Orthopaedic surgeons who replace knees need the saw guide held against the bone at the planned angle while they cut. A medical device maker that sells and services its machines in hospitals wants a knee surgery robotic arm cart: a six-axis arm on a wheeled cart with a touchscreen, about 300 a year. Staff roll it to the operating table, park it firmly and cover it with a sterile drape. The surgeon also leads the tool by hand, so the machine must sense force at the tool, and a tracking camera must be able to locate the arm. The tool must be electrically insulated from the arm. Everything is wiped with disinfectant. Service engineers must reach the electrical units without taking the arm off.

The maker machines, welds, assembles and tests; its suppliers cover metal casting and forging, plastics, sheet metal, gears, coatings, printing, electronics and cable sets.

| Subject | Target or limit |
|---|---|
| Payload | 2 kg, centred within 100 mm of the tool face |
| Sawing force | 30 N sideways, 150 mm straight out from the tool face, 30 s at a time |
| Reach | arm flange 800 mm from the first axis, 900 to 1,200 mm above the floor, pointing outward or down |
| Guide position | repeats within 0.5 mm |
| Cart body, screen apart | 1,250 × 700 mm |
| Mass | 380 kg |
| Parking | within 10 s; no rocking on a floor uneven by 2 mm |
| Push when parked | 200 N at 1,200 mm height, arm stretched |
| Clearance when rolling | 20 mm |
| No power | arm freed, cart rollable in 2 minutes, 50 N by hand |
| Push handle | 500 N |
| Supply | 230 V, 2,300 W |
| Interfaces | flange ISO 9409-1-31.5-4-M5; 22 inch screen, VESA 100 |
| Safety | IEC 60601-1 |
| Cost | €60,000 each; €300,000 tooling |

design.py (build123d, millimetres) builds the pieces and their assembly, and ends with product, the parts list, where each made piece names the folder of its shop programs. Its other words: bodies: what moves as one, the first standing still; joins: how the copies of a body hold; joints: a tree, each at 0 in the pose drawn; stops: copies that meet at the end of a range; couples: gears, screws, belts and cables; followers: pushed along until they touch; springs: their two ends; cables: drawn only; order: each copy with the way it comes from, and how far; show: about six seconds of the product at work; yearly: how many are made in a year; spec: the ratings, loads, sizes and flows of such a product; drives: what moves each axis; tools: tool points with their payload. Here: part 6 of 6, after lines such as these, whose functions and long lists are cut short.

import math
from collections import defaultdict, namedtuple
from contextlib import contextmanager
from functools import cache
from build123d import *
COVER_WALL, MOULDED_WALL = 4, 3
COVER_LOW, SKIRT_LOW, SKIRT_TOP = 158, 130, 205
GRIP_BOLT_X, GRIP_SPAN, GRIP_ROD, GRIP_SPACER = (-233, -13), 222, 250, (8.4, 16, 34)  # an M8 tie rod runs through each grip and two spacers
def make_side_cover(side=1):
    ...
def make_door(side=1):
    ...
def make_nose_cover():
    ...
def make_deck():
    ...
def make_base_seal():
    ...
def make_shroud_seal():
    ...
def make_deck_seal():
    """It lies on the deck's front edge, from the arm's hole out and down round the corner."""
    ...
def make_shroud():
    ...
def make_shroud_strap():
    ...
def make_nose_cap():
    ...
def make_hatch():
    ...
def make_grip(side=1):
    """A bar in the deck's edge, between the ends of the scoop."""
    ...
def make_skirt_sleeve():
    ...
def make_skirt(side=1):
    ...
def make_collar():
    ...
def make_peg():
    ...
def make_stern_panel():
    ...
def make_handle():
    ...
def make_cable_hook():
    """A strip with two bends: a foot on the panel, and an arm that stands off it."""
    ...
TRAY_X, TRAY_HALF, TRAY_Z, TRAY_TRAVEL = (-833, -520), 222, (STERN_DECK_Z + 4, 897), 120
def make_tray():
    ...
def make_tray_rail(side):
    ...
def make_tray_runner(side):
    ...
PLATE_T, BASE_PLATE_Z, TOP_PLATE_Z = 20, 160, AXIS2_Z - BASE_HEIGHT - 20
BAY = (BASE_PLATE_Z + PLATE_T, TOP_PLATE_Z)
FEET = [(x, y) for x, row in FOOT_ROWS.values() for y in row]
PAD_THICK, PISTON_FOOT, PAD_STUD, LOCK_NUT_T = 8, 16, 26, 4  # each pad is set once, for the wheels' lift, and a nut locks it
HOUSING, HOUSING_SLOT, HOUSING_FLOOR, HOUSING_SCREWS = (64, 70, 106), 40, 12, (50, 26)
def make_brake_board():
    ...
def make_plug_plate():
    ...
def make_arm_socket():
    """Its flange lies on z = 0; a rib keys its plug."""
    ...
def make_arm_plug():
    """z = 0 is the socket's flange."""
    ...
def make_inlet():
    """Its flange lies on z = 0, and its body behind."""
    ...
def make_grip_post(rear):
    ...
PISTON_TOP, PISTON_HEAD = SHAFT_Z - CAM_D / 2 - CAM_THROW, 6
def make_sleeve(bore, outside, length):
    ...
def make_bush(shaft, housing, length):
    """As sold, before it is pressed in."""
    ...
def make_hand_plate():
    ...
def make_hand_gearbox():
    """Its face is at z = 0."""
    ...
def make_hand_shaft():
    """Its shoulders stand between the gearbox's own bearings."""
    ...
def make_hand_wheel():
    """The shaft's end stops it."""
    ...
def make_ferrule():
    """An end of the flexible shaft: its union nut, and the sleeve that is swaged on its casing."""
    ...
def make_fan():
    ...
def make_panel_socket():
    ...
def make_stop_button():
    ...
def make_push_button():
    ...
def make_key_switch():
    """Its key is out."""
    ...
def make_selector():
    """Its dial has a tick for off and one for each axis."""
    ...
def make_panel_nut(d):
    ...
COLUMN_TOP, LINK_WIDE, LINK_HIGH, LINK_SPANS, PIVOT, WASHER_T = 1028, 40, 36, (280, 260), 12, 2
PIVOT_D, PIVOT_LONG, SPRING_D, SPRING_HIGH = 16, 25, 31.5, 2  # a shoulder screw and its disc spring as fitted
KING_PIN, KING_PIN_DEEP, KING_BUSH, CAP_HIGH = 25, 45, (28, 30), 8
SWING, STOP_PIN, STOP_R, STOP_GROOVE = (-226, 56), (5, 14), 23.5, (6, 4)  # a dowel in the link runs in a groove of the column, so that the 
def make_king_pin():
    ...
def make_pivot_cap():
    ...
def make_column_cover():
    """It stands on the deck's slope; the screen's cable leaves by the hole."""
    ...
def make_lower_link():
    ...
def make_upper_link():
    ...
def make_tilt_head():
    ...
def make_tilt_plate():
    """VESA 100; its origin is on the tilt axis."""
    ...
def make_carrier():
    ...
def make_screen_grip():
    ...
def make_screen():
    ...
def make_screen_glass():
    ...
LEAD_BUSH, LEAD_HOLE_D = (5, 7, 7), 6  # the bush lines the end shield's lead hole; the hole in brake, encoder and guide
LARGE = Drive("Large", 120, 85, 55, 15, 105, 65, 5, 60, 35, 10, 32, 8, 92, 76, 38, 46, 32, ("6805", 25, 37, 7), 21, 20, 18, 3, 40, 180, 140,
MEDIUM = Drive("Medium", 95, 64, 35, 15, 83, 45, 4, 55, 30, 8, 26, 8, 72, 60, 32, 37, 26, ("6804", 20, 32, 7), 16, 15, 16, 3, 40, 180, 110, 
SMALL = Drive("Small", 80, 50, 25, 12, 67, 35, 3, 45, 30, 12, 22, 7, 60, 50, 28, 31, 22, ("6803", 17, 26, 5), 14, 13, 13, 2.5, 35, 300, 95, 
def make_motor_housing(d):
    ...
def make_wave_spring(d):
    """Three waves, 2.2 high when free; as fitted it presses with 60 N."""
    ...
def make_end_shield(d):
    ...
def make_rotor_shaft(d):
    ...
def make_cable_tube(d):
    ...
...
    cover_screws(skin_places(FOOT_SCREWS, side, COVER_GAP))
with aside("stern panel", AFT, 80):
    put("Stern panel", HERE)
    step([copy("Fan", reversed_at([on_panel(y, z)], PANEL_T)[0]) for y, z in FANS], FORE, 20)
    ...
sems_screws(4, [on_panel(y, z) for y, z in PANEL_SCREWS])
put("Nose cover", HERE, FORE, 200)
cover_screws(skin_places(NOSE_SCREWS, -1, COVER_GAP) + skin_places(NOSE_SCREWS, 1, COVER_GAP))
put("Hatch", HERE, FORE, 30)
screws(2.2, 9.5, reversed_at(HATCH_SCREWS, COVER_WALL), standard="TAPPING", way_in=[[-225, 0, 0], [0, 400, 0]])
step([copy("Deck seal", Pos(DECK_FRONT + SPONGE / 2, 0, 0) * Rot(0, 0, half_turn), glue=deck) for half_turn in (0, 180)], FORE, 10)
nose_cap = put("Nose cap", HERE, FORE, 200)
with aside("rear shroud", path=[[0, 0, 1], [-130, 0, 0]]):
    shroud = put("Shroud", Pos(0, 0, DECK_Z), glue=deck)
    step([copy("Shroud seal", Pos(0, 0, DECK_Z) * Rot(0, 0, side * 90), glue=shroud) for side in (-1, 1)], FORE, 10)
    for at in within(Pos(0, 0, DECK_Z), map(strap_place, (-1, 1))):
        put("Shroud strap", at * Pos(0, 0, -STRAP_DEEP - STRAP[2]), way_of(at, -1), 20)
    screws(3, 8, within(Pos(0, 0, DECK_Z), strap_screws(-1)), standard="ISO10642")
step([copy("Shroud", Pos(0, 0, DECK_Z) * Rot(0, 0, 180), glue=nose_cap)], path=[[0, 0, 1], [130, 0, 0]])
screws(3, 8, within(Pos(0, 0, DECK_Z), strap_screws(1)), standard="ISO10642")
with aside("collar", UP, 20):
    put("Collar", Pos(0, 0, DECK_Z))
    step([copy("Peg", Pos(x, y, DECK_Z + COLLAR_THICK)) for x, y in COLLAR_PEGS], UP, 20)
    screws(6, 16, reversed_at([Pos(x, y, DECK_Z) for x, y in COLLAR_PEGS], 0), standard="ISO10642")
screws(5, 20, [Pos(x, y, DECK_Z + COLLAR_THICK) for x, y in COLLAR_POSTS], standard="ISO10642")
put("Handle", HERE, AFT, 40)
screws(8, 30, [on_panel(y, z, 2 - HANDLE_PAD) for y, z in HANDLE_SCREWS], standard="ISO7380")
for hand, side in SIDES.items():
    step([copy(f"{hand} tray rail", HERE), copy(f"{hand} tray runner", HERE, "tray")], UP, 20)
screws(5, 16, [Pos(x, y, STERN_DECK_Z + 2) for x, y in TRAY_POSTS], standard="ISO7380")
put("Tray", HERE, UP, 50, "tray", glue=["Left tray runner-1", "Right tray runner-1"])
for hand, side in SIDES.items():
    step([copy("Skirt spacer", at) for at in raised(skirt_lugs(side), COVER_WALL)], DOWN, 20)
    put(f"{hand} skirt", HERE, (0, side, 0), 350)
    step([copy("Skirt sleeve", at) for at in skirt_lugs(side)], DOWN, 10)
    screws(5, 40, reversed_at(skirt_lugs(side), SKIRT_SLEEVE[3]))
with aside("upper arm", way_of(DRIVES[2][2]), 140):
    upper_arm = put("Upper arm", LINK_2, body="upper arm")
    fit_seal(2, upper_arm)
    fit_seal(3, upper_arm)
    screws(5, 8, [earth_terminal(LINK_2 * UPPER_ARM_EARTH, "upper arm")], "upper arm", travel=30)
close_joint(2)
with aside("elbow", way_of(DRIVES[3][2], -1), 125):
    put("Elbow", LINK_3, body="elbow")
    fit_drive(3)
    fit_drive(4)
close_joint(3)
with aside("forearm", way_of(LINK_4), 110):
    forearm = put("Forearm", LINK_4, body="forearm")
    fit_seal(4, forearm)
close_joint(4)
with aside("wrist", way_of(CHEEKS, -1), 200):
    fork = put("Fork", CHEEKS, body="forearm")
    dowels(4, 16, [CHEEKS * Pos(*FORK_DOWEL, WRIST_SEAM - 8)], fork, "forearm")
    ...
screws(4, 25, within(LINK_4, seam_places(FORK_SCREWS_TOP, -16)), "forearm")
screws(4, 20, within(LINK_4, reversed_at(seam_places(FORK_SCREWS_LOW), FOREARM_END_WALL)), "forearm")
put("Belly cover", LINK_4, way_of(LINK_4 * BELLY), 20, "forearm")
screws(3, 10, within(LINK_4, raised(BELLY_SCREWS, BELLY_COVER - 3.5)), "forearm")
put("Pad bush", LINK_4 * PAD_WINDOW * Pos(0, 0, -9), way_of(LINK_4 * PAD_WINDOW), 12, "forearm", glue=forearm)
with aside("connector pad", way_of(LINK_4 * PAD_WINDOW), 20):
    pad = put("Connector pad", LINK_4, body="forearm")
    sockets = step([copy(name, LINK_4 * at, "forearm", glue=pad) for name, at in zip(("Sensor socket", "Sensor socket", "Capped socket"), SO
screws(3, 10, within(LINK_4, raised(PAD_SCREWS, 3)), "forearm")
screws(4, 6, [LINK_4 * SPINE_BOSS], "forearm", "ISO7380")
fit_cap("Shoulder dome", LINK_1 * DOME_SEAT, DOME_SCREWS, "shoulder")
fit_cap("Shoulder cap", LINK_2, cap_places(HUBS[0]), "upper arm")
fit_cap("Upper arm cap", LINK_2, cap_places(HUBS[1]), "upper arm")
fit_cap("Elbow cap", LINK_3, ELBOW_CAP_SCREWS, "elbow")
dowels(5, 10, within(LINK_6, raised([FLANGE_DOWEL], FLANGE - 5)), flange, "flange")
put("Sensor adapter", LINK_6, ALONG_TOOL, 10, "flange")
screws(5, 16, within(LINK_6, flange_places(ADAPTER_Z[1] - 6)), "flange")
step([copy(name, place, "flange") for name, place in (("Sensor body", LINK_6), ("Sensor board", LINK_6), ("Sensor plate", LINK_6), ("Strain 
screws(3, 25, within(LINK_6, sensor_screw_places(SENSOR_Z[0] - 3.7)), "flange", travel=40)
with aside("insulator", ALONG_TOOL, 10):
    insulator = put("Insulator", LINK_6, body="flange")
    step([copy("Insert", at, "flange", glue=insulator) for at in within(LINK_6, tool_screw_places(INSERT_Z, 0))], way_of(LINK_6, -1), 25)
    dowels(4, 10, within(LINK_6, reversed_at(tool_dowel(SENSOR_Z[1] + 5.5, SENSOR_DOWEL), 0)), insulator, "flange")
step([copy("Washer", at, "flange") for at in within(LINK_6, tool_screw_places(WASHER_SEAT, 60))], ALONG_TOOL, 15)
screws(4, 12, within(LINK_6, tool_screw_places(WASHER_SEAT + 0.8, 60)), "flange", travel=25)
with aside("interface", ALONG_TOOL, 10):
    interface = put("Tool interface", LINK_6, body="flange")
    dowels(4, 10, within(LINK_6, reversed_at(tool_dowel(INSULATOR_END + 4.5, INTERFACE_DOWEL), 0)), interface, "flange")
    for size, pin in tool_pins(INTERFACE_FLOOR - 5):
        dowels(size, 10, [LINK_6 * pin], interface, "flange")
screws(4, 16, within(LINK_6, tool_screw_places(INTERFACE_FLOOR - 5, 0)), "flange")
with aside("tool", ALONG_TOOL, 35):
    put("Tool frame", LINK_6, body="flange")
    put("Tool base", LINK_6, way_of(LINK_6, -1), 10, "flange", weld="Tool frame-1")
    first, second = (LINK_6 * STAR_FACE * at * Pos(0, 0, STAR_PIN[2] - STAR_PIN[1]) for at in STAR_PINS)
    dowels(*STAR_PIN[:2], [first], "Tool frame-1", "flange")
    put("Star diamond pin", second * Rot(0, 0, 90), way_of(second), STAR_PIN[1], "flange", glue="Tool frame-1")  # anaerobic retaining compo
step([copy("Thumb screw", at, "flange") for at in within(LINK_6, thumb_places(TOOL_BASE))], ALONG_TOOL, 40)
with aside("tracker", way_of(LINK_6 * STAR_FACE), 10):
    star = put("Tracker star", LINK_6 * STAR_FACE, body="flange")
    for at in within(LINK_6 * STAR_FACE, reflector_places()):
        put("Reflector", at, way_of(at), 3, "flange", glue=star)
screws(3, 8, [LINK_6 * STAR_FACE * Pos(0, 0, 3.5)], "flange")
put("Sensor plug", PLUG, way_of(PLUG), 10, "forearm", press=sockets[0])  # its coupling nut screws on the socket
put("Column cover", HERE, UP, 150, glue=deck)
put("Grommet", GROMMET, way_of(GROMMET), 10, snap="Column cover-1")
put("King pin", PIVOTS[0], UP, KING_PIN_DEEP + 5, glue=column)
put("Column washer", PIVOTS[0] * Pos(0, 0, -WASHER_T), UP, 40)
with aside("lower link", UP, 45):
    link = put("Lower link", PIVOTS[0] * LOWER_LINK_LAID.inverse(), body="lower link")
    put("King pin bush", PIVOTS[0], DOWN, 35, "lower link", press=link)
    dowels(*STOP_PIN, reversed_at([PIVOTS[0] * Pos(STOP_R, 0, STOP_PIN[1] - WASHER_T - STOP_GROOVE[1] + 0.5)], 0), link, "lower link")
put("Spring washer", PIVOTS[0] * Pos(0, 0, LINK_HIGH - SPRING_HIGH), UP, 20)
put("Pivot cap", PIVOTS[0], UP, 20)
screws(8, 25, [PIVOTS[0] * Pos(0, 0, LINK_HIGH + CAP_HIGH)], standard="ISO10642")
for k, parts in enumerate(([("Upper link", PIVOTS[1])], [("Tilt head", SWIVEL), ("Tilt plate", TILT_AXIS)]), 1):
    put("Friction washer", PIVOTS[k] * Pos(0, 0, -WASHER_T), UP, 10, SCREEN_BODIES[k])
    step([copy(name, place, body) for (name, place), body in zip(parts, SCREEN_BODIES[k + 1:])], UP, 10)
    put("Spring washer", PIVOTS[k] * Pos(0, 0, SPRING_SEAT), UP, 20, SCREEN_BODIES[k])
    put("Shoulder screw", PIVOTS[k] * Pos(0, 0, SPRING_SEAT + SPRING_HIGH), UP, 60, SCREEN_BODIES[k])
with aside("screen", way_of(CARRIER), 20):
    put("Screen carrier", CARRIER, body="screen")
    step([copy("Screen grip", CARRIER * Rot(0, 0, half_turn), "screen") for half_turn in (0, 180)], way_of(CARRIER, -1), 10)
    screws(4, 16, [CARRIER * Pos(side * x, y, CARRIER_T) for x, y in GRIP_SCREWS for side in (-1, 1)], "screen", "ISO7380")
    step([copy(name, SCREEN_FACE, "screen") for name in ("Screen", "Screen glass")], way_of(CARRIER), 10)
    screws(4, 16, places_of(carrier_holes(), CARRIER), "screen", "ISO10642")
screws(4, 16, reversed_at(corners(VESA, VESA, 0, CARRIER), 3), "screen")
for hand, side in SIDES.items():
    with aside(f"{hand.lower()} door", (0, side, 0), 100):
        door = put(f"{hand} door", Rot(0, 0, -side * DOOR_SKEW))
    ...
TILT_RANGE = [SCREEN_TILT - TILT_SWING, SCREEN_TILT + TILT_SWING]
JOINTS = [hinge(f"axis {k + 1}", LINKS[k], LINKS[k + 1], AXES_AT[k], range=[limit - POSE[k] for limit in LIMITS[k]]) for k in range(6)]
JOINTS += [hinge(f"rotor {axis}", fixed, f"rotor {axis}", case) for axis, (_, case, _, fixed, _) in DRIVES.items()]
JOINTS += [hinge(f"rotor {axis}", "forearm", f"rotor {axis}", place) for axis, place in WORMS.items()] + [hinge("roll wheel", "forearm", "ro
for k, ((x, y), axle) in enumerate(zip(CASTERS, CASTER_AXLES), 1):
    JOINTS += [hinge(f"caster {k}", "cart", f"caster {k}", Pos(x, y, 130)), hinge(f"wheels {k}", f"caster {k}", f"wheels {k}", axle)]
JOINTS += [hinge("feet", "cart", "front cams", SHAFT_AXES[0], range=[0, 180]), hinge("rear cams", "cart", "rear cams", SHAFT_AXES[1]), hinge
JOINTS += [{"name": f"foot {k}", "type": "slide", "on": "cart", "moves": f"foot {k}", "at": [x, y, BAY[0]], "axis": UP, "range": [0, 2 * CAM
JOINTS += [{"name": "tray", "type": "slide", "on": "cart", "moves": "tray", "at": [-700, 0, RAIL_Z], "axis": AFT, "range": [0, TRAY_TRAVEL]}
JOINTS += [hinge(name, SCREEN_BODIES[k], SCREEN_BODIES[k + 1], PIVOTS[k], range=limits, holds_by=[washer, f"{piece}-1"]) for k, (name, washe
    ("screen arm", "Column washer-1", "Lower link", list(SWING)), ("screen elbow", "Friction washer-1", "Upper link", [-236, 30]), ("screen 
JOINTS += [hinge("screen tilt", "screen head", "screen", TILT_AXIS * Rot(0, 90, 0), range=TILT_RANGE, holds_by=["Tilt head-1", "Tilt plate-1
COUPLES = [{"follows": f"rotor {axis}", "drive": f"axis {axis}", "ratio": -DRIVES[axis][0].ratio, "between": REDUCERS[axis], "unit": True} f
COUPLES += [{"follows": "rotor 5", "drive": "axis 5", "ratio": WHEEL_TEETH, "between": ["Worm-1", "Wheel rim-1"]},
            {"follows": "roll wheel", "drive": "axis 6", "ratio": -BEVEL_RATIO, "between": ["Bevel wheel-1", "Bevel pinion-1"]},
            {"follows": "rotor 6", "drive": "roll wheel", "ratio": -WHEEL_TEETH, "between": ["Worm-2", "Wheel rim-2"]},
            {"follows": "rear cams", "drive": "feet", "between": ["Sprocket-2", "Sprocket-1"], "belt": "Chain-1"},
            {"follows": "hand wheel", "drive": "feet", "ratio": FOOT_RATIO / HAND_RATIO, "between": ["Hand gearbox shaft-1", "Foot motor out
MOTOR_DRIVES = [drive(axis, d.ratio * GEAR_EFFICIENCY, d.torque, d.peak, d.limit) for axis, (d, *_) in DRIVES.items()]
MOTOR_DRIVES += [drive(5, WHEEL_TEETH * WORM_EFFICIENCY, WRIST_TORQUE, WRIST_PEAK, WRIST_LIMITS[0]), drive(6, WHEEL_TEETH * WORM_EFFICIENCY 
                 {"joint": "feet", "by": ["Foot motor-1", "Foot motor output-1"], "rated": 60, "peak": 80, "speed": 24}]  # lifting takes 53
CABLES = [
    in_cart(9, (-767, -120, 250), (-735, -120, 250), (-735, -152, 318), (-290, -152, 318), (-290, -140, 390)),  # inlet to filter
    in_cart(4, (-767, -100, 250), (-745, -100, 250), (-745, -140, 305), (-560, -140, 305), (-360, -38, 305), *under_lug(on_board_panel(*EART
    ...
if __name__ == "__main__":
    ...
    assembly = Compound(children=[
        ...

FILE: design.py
        *[at * make_sleeve(*LEAD_BUSH) for at in PLACES["Lead bush"]],  # Lead bush
        *[at * make_brake(LARGE) for at in PLACES["Large brake"]],  # Large brake
        *[at * make_brake_disc(LARGE) for at in PLACES["Large brake disc"]],  # Large brake disc
        *[at * make_encoder(LARGE) for at in PLACES["Large encoder"]],  # Large encoder
        *[at * make_encoder_disc(LARGE) for at in PLACES["Large encoder disc"]],  # Large encoder disc
        *[at * make_screw("ISO4762", 3, 40) for at in PLACES["Screw M3x40"]],  # Screw M3x40
        *[at * make_reducer_input(LARGE) for at in PLACES["Large reducer input"]],  # Large reducer input
        *[at * make_reducer_output(LARGE) for at in PLACES["Large reducer output"]],  # Large reducer output
        *[at * make_reducer_case(LARGE) for at in PLACES["Large reducer case"]],  # Large reducer case
        *[at * make_outer_race(LARGE) for at in PLACES["Large outer race"]],  # Large outer race
        *[at * make_inner_race(LARGE) for at in PLACES["Large inner race"]],  # Large inner race
        *[at * make_screw("ISO4762", 5, 60) for at in PLACES["Screw M5x60"]],  # Screw M5x60
        *[at * make_screw("ISO4762", 5, 35) for at in PLACES["Screw M5x35"]],  # Screw M5x35
        PLACES["Plug plate"][0] * make_plug_plate(),  # Plug plate-1
        PLACES["Arm socket"][0] * make_arm_socket(),  # Arm socket-1
        *[at * make_screw("ISO4762", 3, 8) for at in PLACES["Screw M3x8"]],  # Screw M3x8
        PLACES["Brake board"][0] * make_brake_board(),  # Brake board-1
        *[at * make_cover_screw() for at in PLACES["Cover screw"]],  # Cover screw
        *[at * make_cap_screw() for at in PLACES["Cap screw"]],  # Cap screw
        PLACES["Deck"][0] * make_deck(),  # Deck-1
        PLACES["Right grip"][0] * make_grip(-1),  # Right grip-1
        PLACES["Left grip"][0] * make_grip(1),  # Left grip-1
        PLACES["Stop button"][0] * make_stop_button(),  # Stop button-1
        *[at * make_panel_nut(22) for at in PLACES["Panel nut"]],  # Panel nut
        PLACES["Right cover"][0] * make_side_cover(-1),  # Right cover-1
        *[at * make_screw("ISO10642", 4, 16) for at in PLACES["Countersunk screw M4x16"]],  # Countersunk screw M4x16
        PLACES["Left cover"][0] * make_side_cover(1),  # Left cover-1
        PLACES["Stern panel"][0] * make_stern_panel(),  # Stern panel-1
        *[at * make_fan() for at in PLACES["Fan"]],  # Fan
        *[at * make_screw("ISO7380", 4, 12) for at in PLACES["Button screw M4x12"]],  # Button screw M4x12
        PLACES["Mains inlet"][0] * make_inlet(),  # Mains inlet-1
        *[at * make_screw("ISO7380", 3, 8) for at in PLACES["Button screw M3x8"]],  # Button screw M3x8
        PLACES["Button screw M5x10"][0] * make_screw("ISO7380", 5, 10),  # Button screw M5x10-1
        *[at * make_panel_socket() for at in PLACES["Panel socket"]],  # Panel socket
        *[at * make_cable_hook() for at in PLACES["Cable hook"]],  # Cable hook
        PLACES["Nose cover"][0] * make_nose_cover(),  # Nose cover-1
        PLACES["Hatch"][0] * make_hatch(),  # Hatch-1
        *[at * make_tapping_screw(2.2, 9.5) for at in PLACES["Tapping screw 2.2x9.5"]],  # Tapping screw 2.2x9.5
        PLACES["Nose cap"][0] * make_nose_cap(),  # Nose cap-1
        *[at * make_shroud() for at in PLACES["Shroud"]],  # Shroud
        PLACES["Base seal"][0] * make_base_seal(),  # Base seal-1
        *[at * make_shroud_seal() for at in PLACES["Shroud seal"]],  # Shroud seal
        *[at * make_deck_seal() for at in PLACES["Deck seal"]],  # Deck seal
        *[at * make_gland() for at in PLACES["Cable gland"]],  # Cable gland
        PLACES["Collar"][0] * make_collar(),  # Collar-1
        *[at * make_peg() for at in PLACES["Peg"]],  # Peg
        *[at * make_screw("ISO10642", 6, 16) for at in PLACES["Countersunk screw M6x16"]],  # Countersunk screw M6x16
        *[at * make_screw("ISO10642", 5, 20) for at in PLACES["Countersunk screw M5x20"]],  # Countersunk screw M5x20
        PLACES["Handle"][0] * make_handle(),  # Handle-1
        *[at * make_screw("ISO7380", 8, 30) for at in PLACES["Button screw M8x30"]],  # Button screw M8x30
        PLACES["Right tray rail"][0] * make_tray_rail(-1),  # Right tray rail-1
        PLACES["Right tray runner"][0] * make_tray_runner(-1),  # Right tray runner-1
        PLACES["Left tray rail"][0] * make_tray_rail(1),  # Left tray rail-1
        PLACES["Left tray runner"][0] * make_tray_runner(1),  # Left tray runner-1
        *[at * make_screw("ISO7380", 5, 16) for at in PLACES["Button screw M5x16"]],  # Button screw M5x16
        PLACES["Tray"][0] * make_tray(),  # Tray-1
        *[at * make_sleeve(5.3, 12, BASE_PLATE_Z - SKIRT_LOW - COVER_WALL) for at in PLACES["Skirt spacer"]],  # Skirt spacer
        PLACES["Right skirt"][0] * make_skirt(-1),  # Right skirt-1
        *[at * make_skirt_sleeve() for at in PLACES["Skirt sleeve"]],  # Skirt sleeve
        *[at * make_screw("ISO4762", 5, 40) for at in PLACES["Screw M5x40"]],  # Screw M5x40
        PLACES["Left skirt"][0] * make_skirt(1),  # Left skirt-1
        PLACES["Upper arm"][0] * make_upper_arm(),  # Upper arm-1
        PLACES["Medium lip seal"][0] * make_lip_seal(MEDIUM),  # Medium lip seal-1
        PLACES["Medium cable tube"][0] * make_cable_tube(MEDIUM),  # Medium cable tube-1
        PLACES["Elbow"][0] * make_elbow(),  # Elbow-1
        PLACES["Medium motor housing"][0] * make_motor_housing(MEDIUM),  # Medium motor housing-1
        PLACES["Medium stator"][0] * make_stator(MEDIUM),  # Medium stator-1
        PLACES["Medium rotor shaft"][0] * make_rotor_shaft(MEDIUM),  # Medium rotor shaft-1
        PLACES["Medium rotor"][0] * make_rotor(MEDIUM),  # Medium rotor-1
        *[at * make_ring("6804", outer=False) for at in PLACES["Bearing 6804 inner"]],  # Bearing 6804 inner
        *[at * make_ring("6804", outer=True) for at in PLACES["Bearing 6804 outer"]],  # Bearing 6804 outer
        PLACES["Medium end shield"][0] * make_end_shield(MEDIUM),  # Medium end shield-1
        PLACES["Medium brake"][0] * make_brake(MEDIUM),  # Medium brake-1
        PLACES["Medium brake disc"][0] * make_brake_disc(MEDIUM),  # Medium brake disc-1
        PLACES["Medium encoder"][0] * make_encoder(MEDIUM),  # Medium encoder-1
        PLACES["Medium encoder disc"][0] * make_encoder_disc(MEDIUM),  # Medium encoder disc-1
        PLACES["Medium reducer input"][0] * make_reducer_input(MEDIUM),  # Medium reducer input-1
        PLACES["Medium reducer output"][0] * make_reducer_output(MEDIUM),  # Medium reducer output-1
        PLACES["Medium reducer case"][0] * make_reducer_case(MEDIUM),  # Medium reducer case-1
        PLACES["Medium outer race"][0] * make_outer_race(MEDIUM),  # Medium outer race-1
        PLACES["Medium inner race"][0] * make_inner_race(MEDIUM),  # Medium inner race-1
        *[at * make_screw("ISO4762", 4, 55) for at in PLACES["Screw M4x55"]],  # Screw M4x55
        PLACES["Small motor housing"][0] * make_motor_housing(SMALL),  # Small motor housing-1
        PLACES["Small stator"][0] * make_stator(SMALL),  # Small stator-1
        PLACES["Small rotor shaft"][0] * make_rotor_shaft(SMALL),  # Small rotor shaft-1
        PLACES["Small rotor"][0] * make_rotor(SMALL),  # Small rotor-1
        *[at * make_ring("6803", outer=False) for at in PLACES["Bearing 6803 inner"]],  # Bearing 6803 inner
        *[at * make_ring("6803", outer=True) for at in PLACES["Bearing 6803 outer"]],  # Bearing 6803 outer
        PLACES["Small end shield"][0] * make_end_shield(SMALL),  # Small end shield-1
        PLACES["Small brake"][0] * make_brake(SMALL),  # Small brake-1
        PLACES["Small brake disc"][0] * make_brake_disc(SMALL),  # Small brake disc-1
        PLACES["Small encoder"][0] * make_encoder(SMALL),  # Small encoder-1
        PLACES["Small encoder disc"][0] * make_encoder_disc(SMALL),  # Small encoder disc-1
        PLACES["Small reducer input"][0] * make_reducer_input(SMALL),  # Small reducer input-1
        PLACES["Small reducer output"][0] * make_reducer_output(SMALL),  # Small reducer output-1
        PLACES["Small reducer case"][0] * make_reducer_case(SMALL),  # Small reducer case-1
        PLACES["Small outer race"][0] * make_outer_race(SMALL),  # Small outer race-1
        PLACES["Small inner race"][0] * make_inner_race(SMALL),  # Small inner race-1
        *[at * make_screw("ISO4762", 3, 45) for at in PLACES["Screw M3x45"]],  # Screw M3x45
        *[at * make_screw("ISO4762", 4, 30) for at in PLACES["Screw M4x30"]],  # Screw M4x30
        PLACES["Forearm"][0] * make_forearm(),  # Forearm-1
        PLACES["Small lip seal"][0] * make_lip_seal(SMALL),  # Small lip seal-1
        PLACES["Small cable tube"][0] * make_cable_tube(SMALL),  # Small cable tube-1
        *[at * make_screw("ISO10642", 3, 30) for at in PLACES["Countersunk screw M3x30"]],  # Countersunk screw M3x30
        PLACES["Fork"][0] * make_fork(),  # Fork-1
        PLACES["Dowel 4x16"][0] * make_dowel(4, 16),  # Dowel 4x16-1
        *[at * make_sleeve(11, 14, WORM_SHIM) for at in PLACES["Shim"]],  # Shim
        *[at * make_worm() for at in PLACES["Worm"]],  # Worm
        *[at * make_bearing_sleeve() for at in PLACES["Bearing sleeve"]],  # Bearing sleeve
        *[at * make_wrist_motor() for at in PLACES["Wrist motor"]],  # Wrist motor
        *[at * make_wrist_motor_shaft() for at in PLACES["Wrist motor shaft"]],  # Wrist motor shaft
        *[at * make_screw("ISO4762", 3, 10) for at in PLACES["Screw M3x10"]],  # Screw M3x10
        PLACES["Wrist body"][0] * make_wrist_body(),  # Wrist body-1
        PLACES["Flange"][0] * make_flange(),  # Flange-1
        PLACES["Bevel pinion"][0] * make_bevel_pinion(),  # Bevel pinion-1
        PLACES["End washer"][0] * make_sleeve(3.2, 10, 1),  # End washer-1
        PLACES["Body cap"][0] * make_body_cap(),  # Body cap-1
        PLACES["Pitch wheel"][0] * make_wheel(5),  # Pitch wheel-1
        *[at * make_ring("6706", outer=False) for at in PLACES["Bearing 6706 inner"]],  # Bearing 6706 inner
        *[at * make_ring("6706", outer=True) for at in PLACES["Bearing 6706 outer"]],  # Bearing 6706 outer
        *[at * make_dowel(3, 10) for at in PLACES["Dowel 3x10"]],  # Dowel 3x10
        *[at * make_screw("ISO4762", 4, 12) for at in PLACES["Screw M4x12"]],  # Screw M4x12
        *[at * make_wrist_cover() for at in PLACES["Wrist cover"]],  # Wrist cover
        PLACES["Roll wheel"][0] * make_wheel(6),  # Roll wheel-1
        PLACES["Bearing 6705 inner"][0] * make_ring("6705", outer=False),  # Bearing 6705 inner-1
        PLACES["Bearing 6705 outer"][0] * make_ring("6705", outer=True),  # Bearing 6705 outer-1
        PLACES["Bevel wheel"][0] * make_bevel_wheel(),  # Bevel wheel-1
        *[at * make_screw("ISO4762", 4, 25) for at in PLACES["Screw M4x25"]],  # Screw M4x25
        *[at * make_screw("ISO4762", 4, 20) for at in PLACES["Screw M4x20"]],  # Screw M4x20
        PLACES["Belly cover"][0] * make_belly_cover(),  # Belly cover-1
        PLACES["Pad bush"][0] * make_sleeve(29, PAD_WINDOW_D - 0.1, 9),  # Pad bush-1
        PLACES["Connector pad"][0] * make_connector_pad(),  # Connector pad-1
        *[at * make_pad_socket() for at in PLACES["Sensor socket"]],  # Sensor socket
        PLACES["Capped socket"][0] * make_capped_socket(),  # Capped socket-1
        PLACES["Button screw M4x6"][0] * make_screw("ISO7380", 4, 6),  # Button screw M4x6-1
        PLACES["Shoulder dome"][0] * make_shoulder_dome(),  # Shoulder dome-1
        PLACES["Shoulder cap"][0] * make_hub_cap(HUBS[0]),  # Shoulder cap-1
        PLACES["Upper arm cap"][0] * make_hub_cap(HUBS[1]),  # Upper arm cap-1
        PLACES["Elbow cap"][0] * make_elbow_cap(),  # Elbow cap-1
        PLACES["Sensor adapter"][0] * make_adapter(),  # Sensor adapter-1
        *[at * make_screw("ISO4762", 5, 16) for at in PLACES["Screw M5x16"]],  # Screw M5x16
        PLACES["Sensor body"][0] * make_sensor_body(),  # Sensor body-1
        PLACES["Sensor board"][0] * make_sensor_board(),  # Sensor board-1
        PLACES["Sensor plate"][0] * make_sensor_plate(),  # Sensor plate-1
        PLACES["Strain relief"][0] * make_strain_relief(),  # Strain relief-1
        *[at * make_screw("ISO4762", 3, 25) for at in PLACES["Screw M3x25"]],  # Screw M3x25
        PLACES["Insulator"][0] * make_insulator(),  # Insulator-1
        PLACES["Tool interface"][0] * make_interface(),  # Tool interface-1
        *[at * make_screw("ISO4762", 4, 16) for at in PLACES["Screw M4x16"]],  # Screw M4x16
        PLACES["Tool frame"][0] * make_tool_frame(),  # Tool frame-1
        PLACES["Tool base"][0] * make_tool_base(),  # Tool base-1
        PLACES["Tracker star"][0] * make_star(),  # Tracker star-1
        *[at * make_reflector() for at in PLACES["Reflector"]],  # Reflector
        PLACES["Sensor plug"][0] * make_elbow_plug(),  # Sensor plug-1
        PLACES["Column cover"][0] * make_column_cover(),  # Column cover-1
        PLACES["Grommet"][0] * make_grommet(),  # Grommet-1
        *[at * make_sleeve(PIVOT_D + 0.2, LINK_WIDE, WASHER_T) for at in PLACES["Friction washer"]],  # Friction washer
        PLACES["Lower link"][0] * make_lower_link(),  # Lower link-1
        *[at * make_spring_washer() for at in PLACES["Spring washer"]],  # Spring washer
        *[at * make_shoulder_screw() for at in PLACES["Shoulder screw"]],  # Shoulder screw
        PLACES["Upper link"][0] * make_upper_link(),  # Upper link-1
        PLACES["Tilt head"][0] * make_tilt_head(),  # Tilt head-1
        PLACES["Tilt plate"][0] * make_tilt_plate(),  # Tilt plate-1
        PLACES["Screen carrier"][0] * make_carrier(),  # Screen carrier-1
        *[at * make_screen_grip() for at in PLACES["Screen grip"]],  # Screen grip
        *[at * make_screw("ISO7380", 4, 16) for at in PLACES["Button screw M4x16"]],  # Button screw M4x16
        PLACES["Screen"][0] * make_screen(),  # Screen-1
        PLACES["Screen glass"][0] * make_screen_glass(),  # Screen glass-1
        PLACES["Right door"][0] * make_door(-1),  # Right door-1
        *[at * make_door_magnet() for at in PLACES["Door magnet"]],  # Door magnet

        PLACES["Left door"][0] * make_door(1),  # Left door-1
        *[at * make_grip_post(rear=True) for at in PLACES["Rear grip post"]],  # Rear grip post
        *[at * make_grip_post(rear=False) for at in PLACES["Front grip post"]],  # Front grip post
        *[at * make_sleeve(*GRIP_SPACER) for at in PLACES["Grip spacer"]],  # Grip spacer
        *[at * make_rod(8, GRIP_ROD) for at in PLACES["Grip rod"]],  # Grip rod
        *[at * make_nut(8, 13, 6.8) for at in PLACES["Grip nut"]],  # Grip nut
        *[at * make_nut(8, 13, LOCK_NUT_T) for at in PLACES["Lock nut"]],  # Lock nut
        PLACES["Nut"][0] * make_nut(5, 8, 4.7),  # Nut-1
        PLACES["Brake selector"][0] * make_selector(),  # Brake selector-1
        PLACES["Release button"][0] * make_push_button(),  # Release button-1
        PLACES["Feet button"][0] * make_key_switch(),  # Feet button-1
        PLACES["Power switch"][0] * make_push_button(),  # Power switch-1
        PLACES["Arm plug"][0] * make_arm_plug(),  # Arm plug-1
        *[at * make_wave_spring(LARGE) for at in PLACES["Large wave spring"]],  # Large wave spring
        *[at * make_tube_guide(LARGE) for at in PLACES["Large tube guide"]],  # Large tube guide
        *[at * make_tube_seat(LARGE) for at in PLACES["Large tube seat"]],  # Large tube seat
        PLACES["Medium wave spring"][0] * make_wave_spring(MEDIUM),  # Medium wave spring-1
        PLACES["Medium tube guide"][0] * make_tube_guide(MEDIUM),  # Medium tube guide-1
        PLACES["Medium tube seat"][0] * make_tube_seat(MEDIUM),  # Medium tube seat-1
        PLACES["Small wave spring"][0] * make_wave_spring(SMALL),  # Small wave spring-1
        PLACES["Small tube guide"][0] * make_tube_guide(SMALL),  # Small tube guide-1
        PLACES["Small tube seat"][0] * make_tube_seat(SMALL),  # Small tube seat-1
        *[at * make_screw("ISO4762", 2.5, 35) for at in PLACES["Screw M2.5x35"]],  # Screw M2.5x35
        *[at * make_motor_socket() for at in PLACES["Motor socket"]],  # Motor socket
        *[at * make_motor_plug() for at in PLACES["Motor plug"]],  # Motor plug
        *[at * make_diamond_pin(LARGE.screw) for at in PLACES["Large diamond pin"]],  # Large diamond pin
        PLACES["Medium diamond pin"][0] * make_diamond_pin(MEDIUM.screw),  # Medium diamond pin-1
        PLACES["Small diamond pin"][0] * make_diamond_pin(SMALL.screw),  # Small diamond pin-1
        PLACES["Dowel 4x30"][0] * make_dowel(4, 30),  # Dowel 4x30-1
        PLACES["Dowel 3x30"][0] * make_dowel(3, 30),  # Dowel 3x30-1
        *[at * make_dowel(3, 8) for at in PLACES["Dowel 3x8"]],  # Dowel 3x8
        *[at * make_dowel(4, 10) for at in PLACES["Dowel 4x10"]],  # Dowel 4x10
        *[at * make_dowel(5, 10) for at in PLACES["Dowel 5x10"]],  # Dowel 5x10
        PLACES["Star diamond pin"][0] * make_diamond_pin(*STAR_PIN),  # Star diamond pin-1
        PLACES["Dowel 5x14"][0] * make_dowel(5, 14),  # Dowel 5x14-1
        *[at * make_ring("7196", outer=False) for at in PLACES["Bearing 7196 inner"]],  # Bearing 7196 inner
        *[at * make_ring("7196", outer=True) for at in PLACES["Bearing 7196 outer"]],  # Bearing 7196 outer
        *[at * make_ring("71801", outer=False) for at in PLACES["Bearing 71801 inner"]],  # Bearing 71801 inner
        *[at * make_ring("71801", outer=True) for at in PLACES["Bearing 71801 outer"]],  # Bearing 71801 outer
        *[at * make_ring("71803", outer=False) for at in PLACES["Bearing 71803 inner"]],  # Bearing 71803 inner
        *[at * make_ring("71803", outer=True) for at in PLACES["Bearing 71803 outer"]],  # Bearing 71803 outer
        *[at * make_wheel_rim() for at in PLACES["Wheel rim"]],  # Wheel rim
        *[at * make_screw("ISO10642", 3, 8) for at in PLACES["Countersunk screw M3x8"]],  # Countersunk screw M3x8
        *[at * make_sleeve(6.1, 8.5, SETTING_SHIM) for at in PLACES["Tip shim"]],  # Tip shim
        *[at * make_sleeve(18.5, 20.9, SETTING_SHIM) for at in PLACES["Sleeve shim"]],  # Sleeve shim
        PLACES["Pinion shim"][0] * make_sleeve(8.1, PINION_HUB, BEVEL_SHIM),  # Pinion shim-1
        PLACES["Bevel shim"][0] * make_sleeve(10.1, 20, BEVEL_SHIM),  # Bevel shim-1
        *[at * make_sleeve(34, 36.8, COVER_SHIM) for at in PLACES["Cover shim"]],  # Cover shim
        PLACES["Bearing spacer"][0] * make_sleeve(17.1, PINION_HUB, ROLL_BEARINGS[1] - ROLL_BEARINGS[0] - 5),  # Bearing spacer-1
        *[at * make_filler_plug() for at in PLACES["Filler plug"]],  # Filler plug
        *[at * make_insert() for at in PLACES["Insert"]],  # Insert
        *[at * make_sleeve(4.3, 9, 0.8) for at in PLACES["Washer"]],  # Washer
        *[at * make_thumb_screw() for at in PLACES["Thumb screw"]],  # Thumb screw
        PLACES["King pin"][0] * make_king_pin(),  # King pin-1
        PLACES["King pin bush"][0] * make_bush(KING_PIN, *KING_BUSH),  # King pin bush-1
        PLACES["Column washer"][0] * make_sleeve(KING_PIN + 0.2, LINK_WIDE, WASHER_T),  # Column washer-1
        PLACES["Pivot cap"][0] * make_pivot_cap(),  # Pivot cap-1
        PLACES["Countersunk screw M8x25"][0] * make_screw("ISO10642", 8, 25),  # Countersunk screw M8x25-1
        *[at * make_tie_bracket() for at in PLACES["Tie bracket"]],  # Tie bracket
        *[at * make_nut(3, 5.5, SOCKET_SPACER) for at in PLACES["Socket spacer"]],  # Socket spacer
        *[at * make_cable_tie(5) for at in PLACES["Cable tie 5"]],  # Cable tie 5
        *[at * make_cable_tie(4.5) for at in PLACES["Cable tie 4.5"]],  # Cable tie 4.5
        PLACES["Hand wheel plate"][0] * make_hand_plate(),  # Hand wheel plate-1
        PLACES["Hand gearbox"][0] * make_hand_gearbox(),  # Hand gearbox-1
        PLACES["Hand gearbox shaft"][0] * make_hand_shaft(),  # Hand gearbox shaft-1
        PLACES["Hand wheel"][0] * make_hand_wheel(),  # Hand wheel-1
        PLACES["Set screw M4x8"][0] * make_set_screw(4, 8),  # Set screw M4x8-1
        *[at * make_ferrule() for at in PLACES["Ferrule"]],  # Ferrule
        *[at * make_motor_flange() for at in PLACES["Motor flange"]],  # Motor flange
        *[at * make_screw("ISO4762", 3, 20) for at in PLACES["Screw M3x20"]],  # Screw M3x20
        *[at * make_set_screw(4, 4) for at in PLACES["Set screw M4x4"]],  # Set screw M4x4
        *[at * make_shroud_strap() for at in PLACES["Shroud strap"]],  # Shroud strap
    ])

product = {
    "name": "ROSA Knee robotic unit",
    "yearly": 300,
    "pieces": {name: piece if "bought" in piece else {"folder": name.lower().replace(" ", "_"), **piece} for name, piece in PIECES.items()},
    "bodies": BODIES,
    "joins": JOINS,
    "joints": JOINTS,
    "couples": COUPLES,
    "followers": [{"joint": f"foot {k}", "between": [f"Piston-{k}", f"Cam-{k}"], "toward": 1} for k, _ in enumerate(FEET, 1)],
    "springs": [{"copy": f"Foot spring-{k}", "from": ["cart", [x, y, BAY[0] + HOUSING_FLOOR]], "to": [f"foot {k}", [x, y, PISTON_TOP - PISTON_HEAD]]} for k, (x, y) in enumerate(FEET, 1)],
    "stops": [{"joint": "tray", "at": at, "between": ["Left tray runner-1", "Left tray rail-1"]} for at in (0, TRAY_TRAVEL)]
             + [{"joint": "screen tilt", "at": at, "between": ["Tilt plate-1", "Tilt head-1"]} for at in TILT_RANGE]
             + [{"joint": "screen arm", "at": at, "between": ["Dowel 5x14-1", "Column-1"]} for at in SWING],
    "drives": MOTOR_DRIVES,
    "tools": [{"on": "Tool interface-1", "at": spot(LINK_6 * Pos(0, 0, INTERFACE_FLOOR)), "payload_kg": 2}],
    # 230 V 16 A: inlet with breaker, filter, 2.5 kVA isolation transformer with its own breaker. The frame, the stern panel, the arm's base and the upper arm each have an earth lead and a stud.
    #   From the transformer: the controller's drive input through the safety relay's contactor (rated 7.4 A, and held to 6 A by the controller's setting), and the battery unit (3 A).
    #   From the battery unit, never switched by the safety relay: computer and screen (1.3 A), the controller's logic input (0.65 A) and the 24 V supply (1 A).
    #   The power switch at the stern starts the battery unit. Switched off, the unit has the computer shut down by the data lead, and then cuts all its outputs; the drives' contactor drops with the 24 V.
    # 325 V DC, the controller's bus: six drivers of 12, 12, 7, 4, 3 and 3 A peak. One bundle each reaches motor, brake, encoder and the housing's earth, by the arm's socket, the hollow shafts and the motor's plug.
    # 24 V 3 A and 5 V 1 A, from the controller's logic: six brake outputs, through the brake board, the encoders, and the force sensor by the forearm's socket.
    # 24 V 10 A, from the supply: safety relay (0.3 A), network switch (0.2 A), two fans (0.35 A) and the release button at the stern (0.6 A).
    #   Through the safety relay's direct output: the foot board, whose relays reverse the foot motor (2.5 A), and behind its fuse the feet button (2 mA). No other supply reaches either.
    # Pedal: two channels into the controller's enabling input. Let go, it brings the arm to a controlled halt; nothing loses its supply.
    # Stop button: two channels into the safety relay, which cuts the foot drive at once. The drivers halt the arm, and 0.5 s later the relay takes the torque off and opens the contactor; the brakes close.
    # Without mains or controller: the release button frees the one brake that the selector names while it is held, and the feet button, turned by its key, raises the feet; the controller locks it out while the arm is at work.
    #   With the stop latched or a flat battery, the hand wheel in the right door's opening raises them: 23 turns set the cart on its wheels, and 94 make the whole stroke.
    "cables": CABLES,
    "order": ORDER,
    "show": [{"move": {"axis 1": -25, "axis 2": 10, "axis 3": -8, "axis 4": -83, "axis 5": 132}, "seconds": 1},
             {"move": {"axis 1": -12, "axis 2": 22, "axis 3": -24, "axis 6": 90}, "seconds": 1.5},
             {"move": {"axis 1": -45, "axis 2": -15, "axis 3": 12, "axis 4": 0, "axis 5": 0, "screen swivel": -30}, "seconds": 1.5},
             {"move": {"axis 1": 0, "axis 2": 0, "axis 3": 0, "axis 6": 0, "screen swivel": 0}, "seconds": 2}],
    "spec": {"grams": 320000, "volts": 230, "watts": 2300, "mates": [["Flange-1", "PCD 31.5"], ["Tilt plate-1", "VESA 100"]]},
}
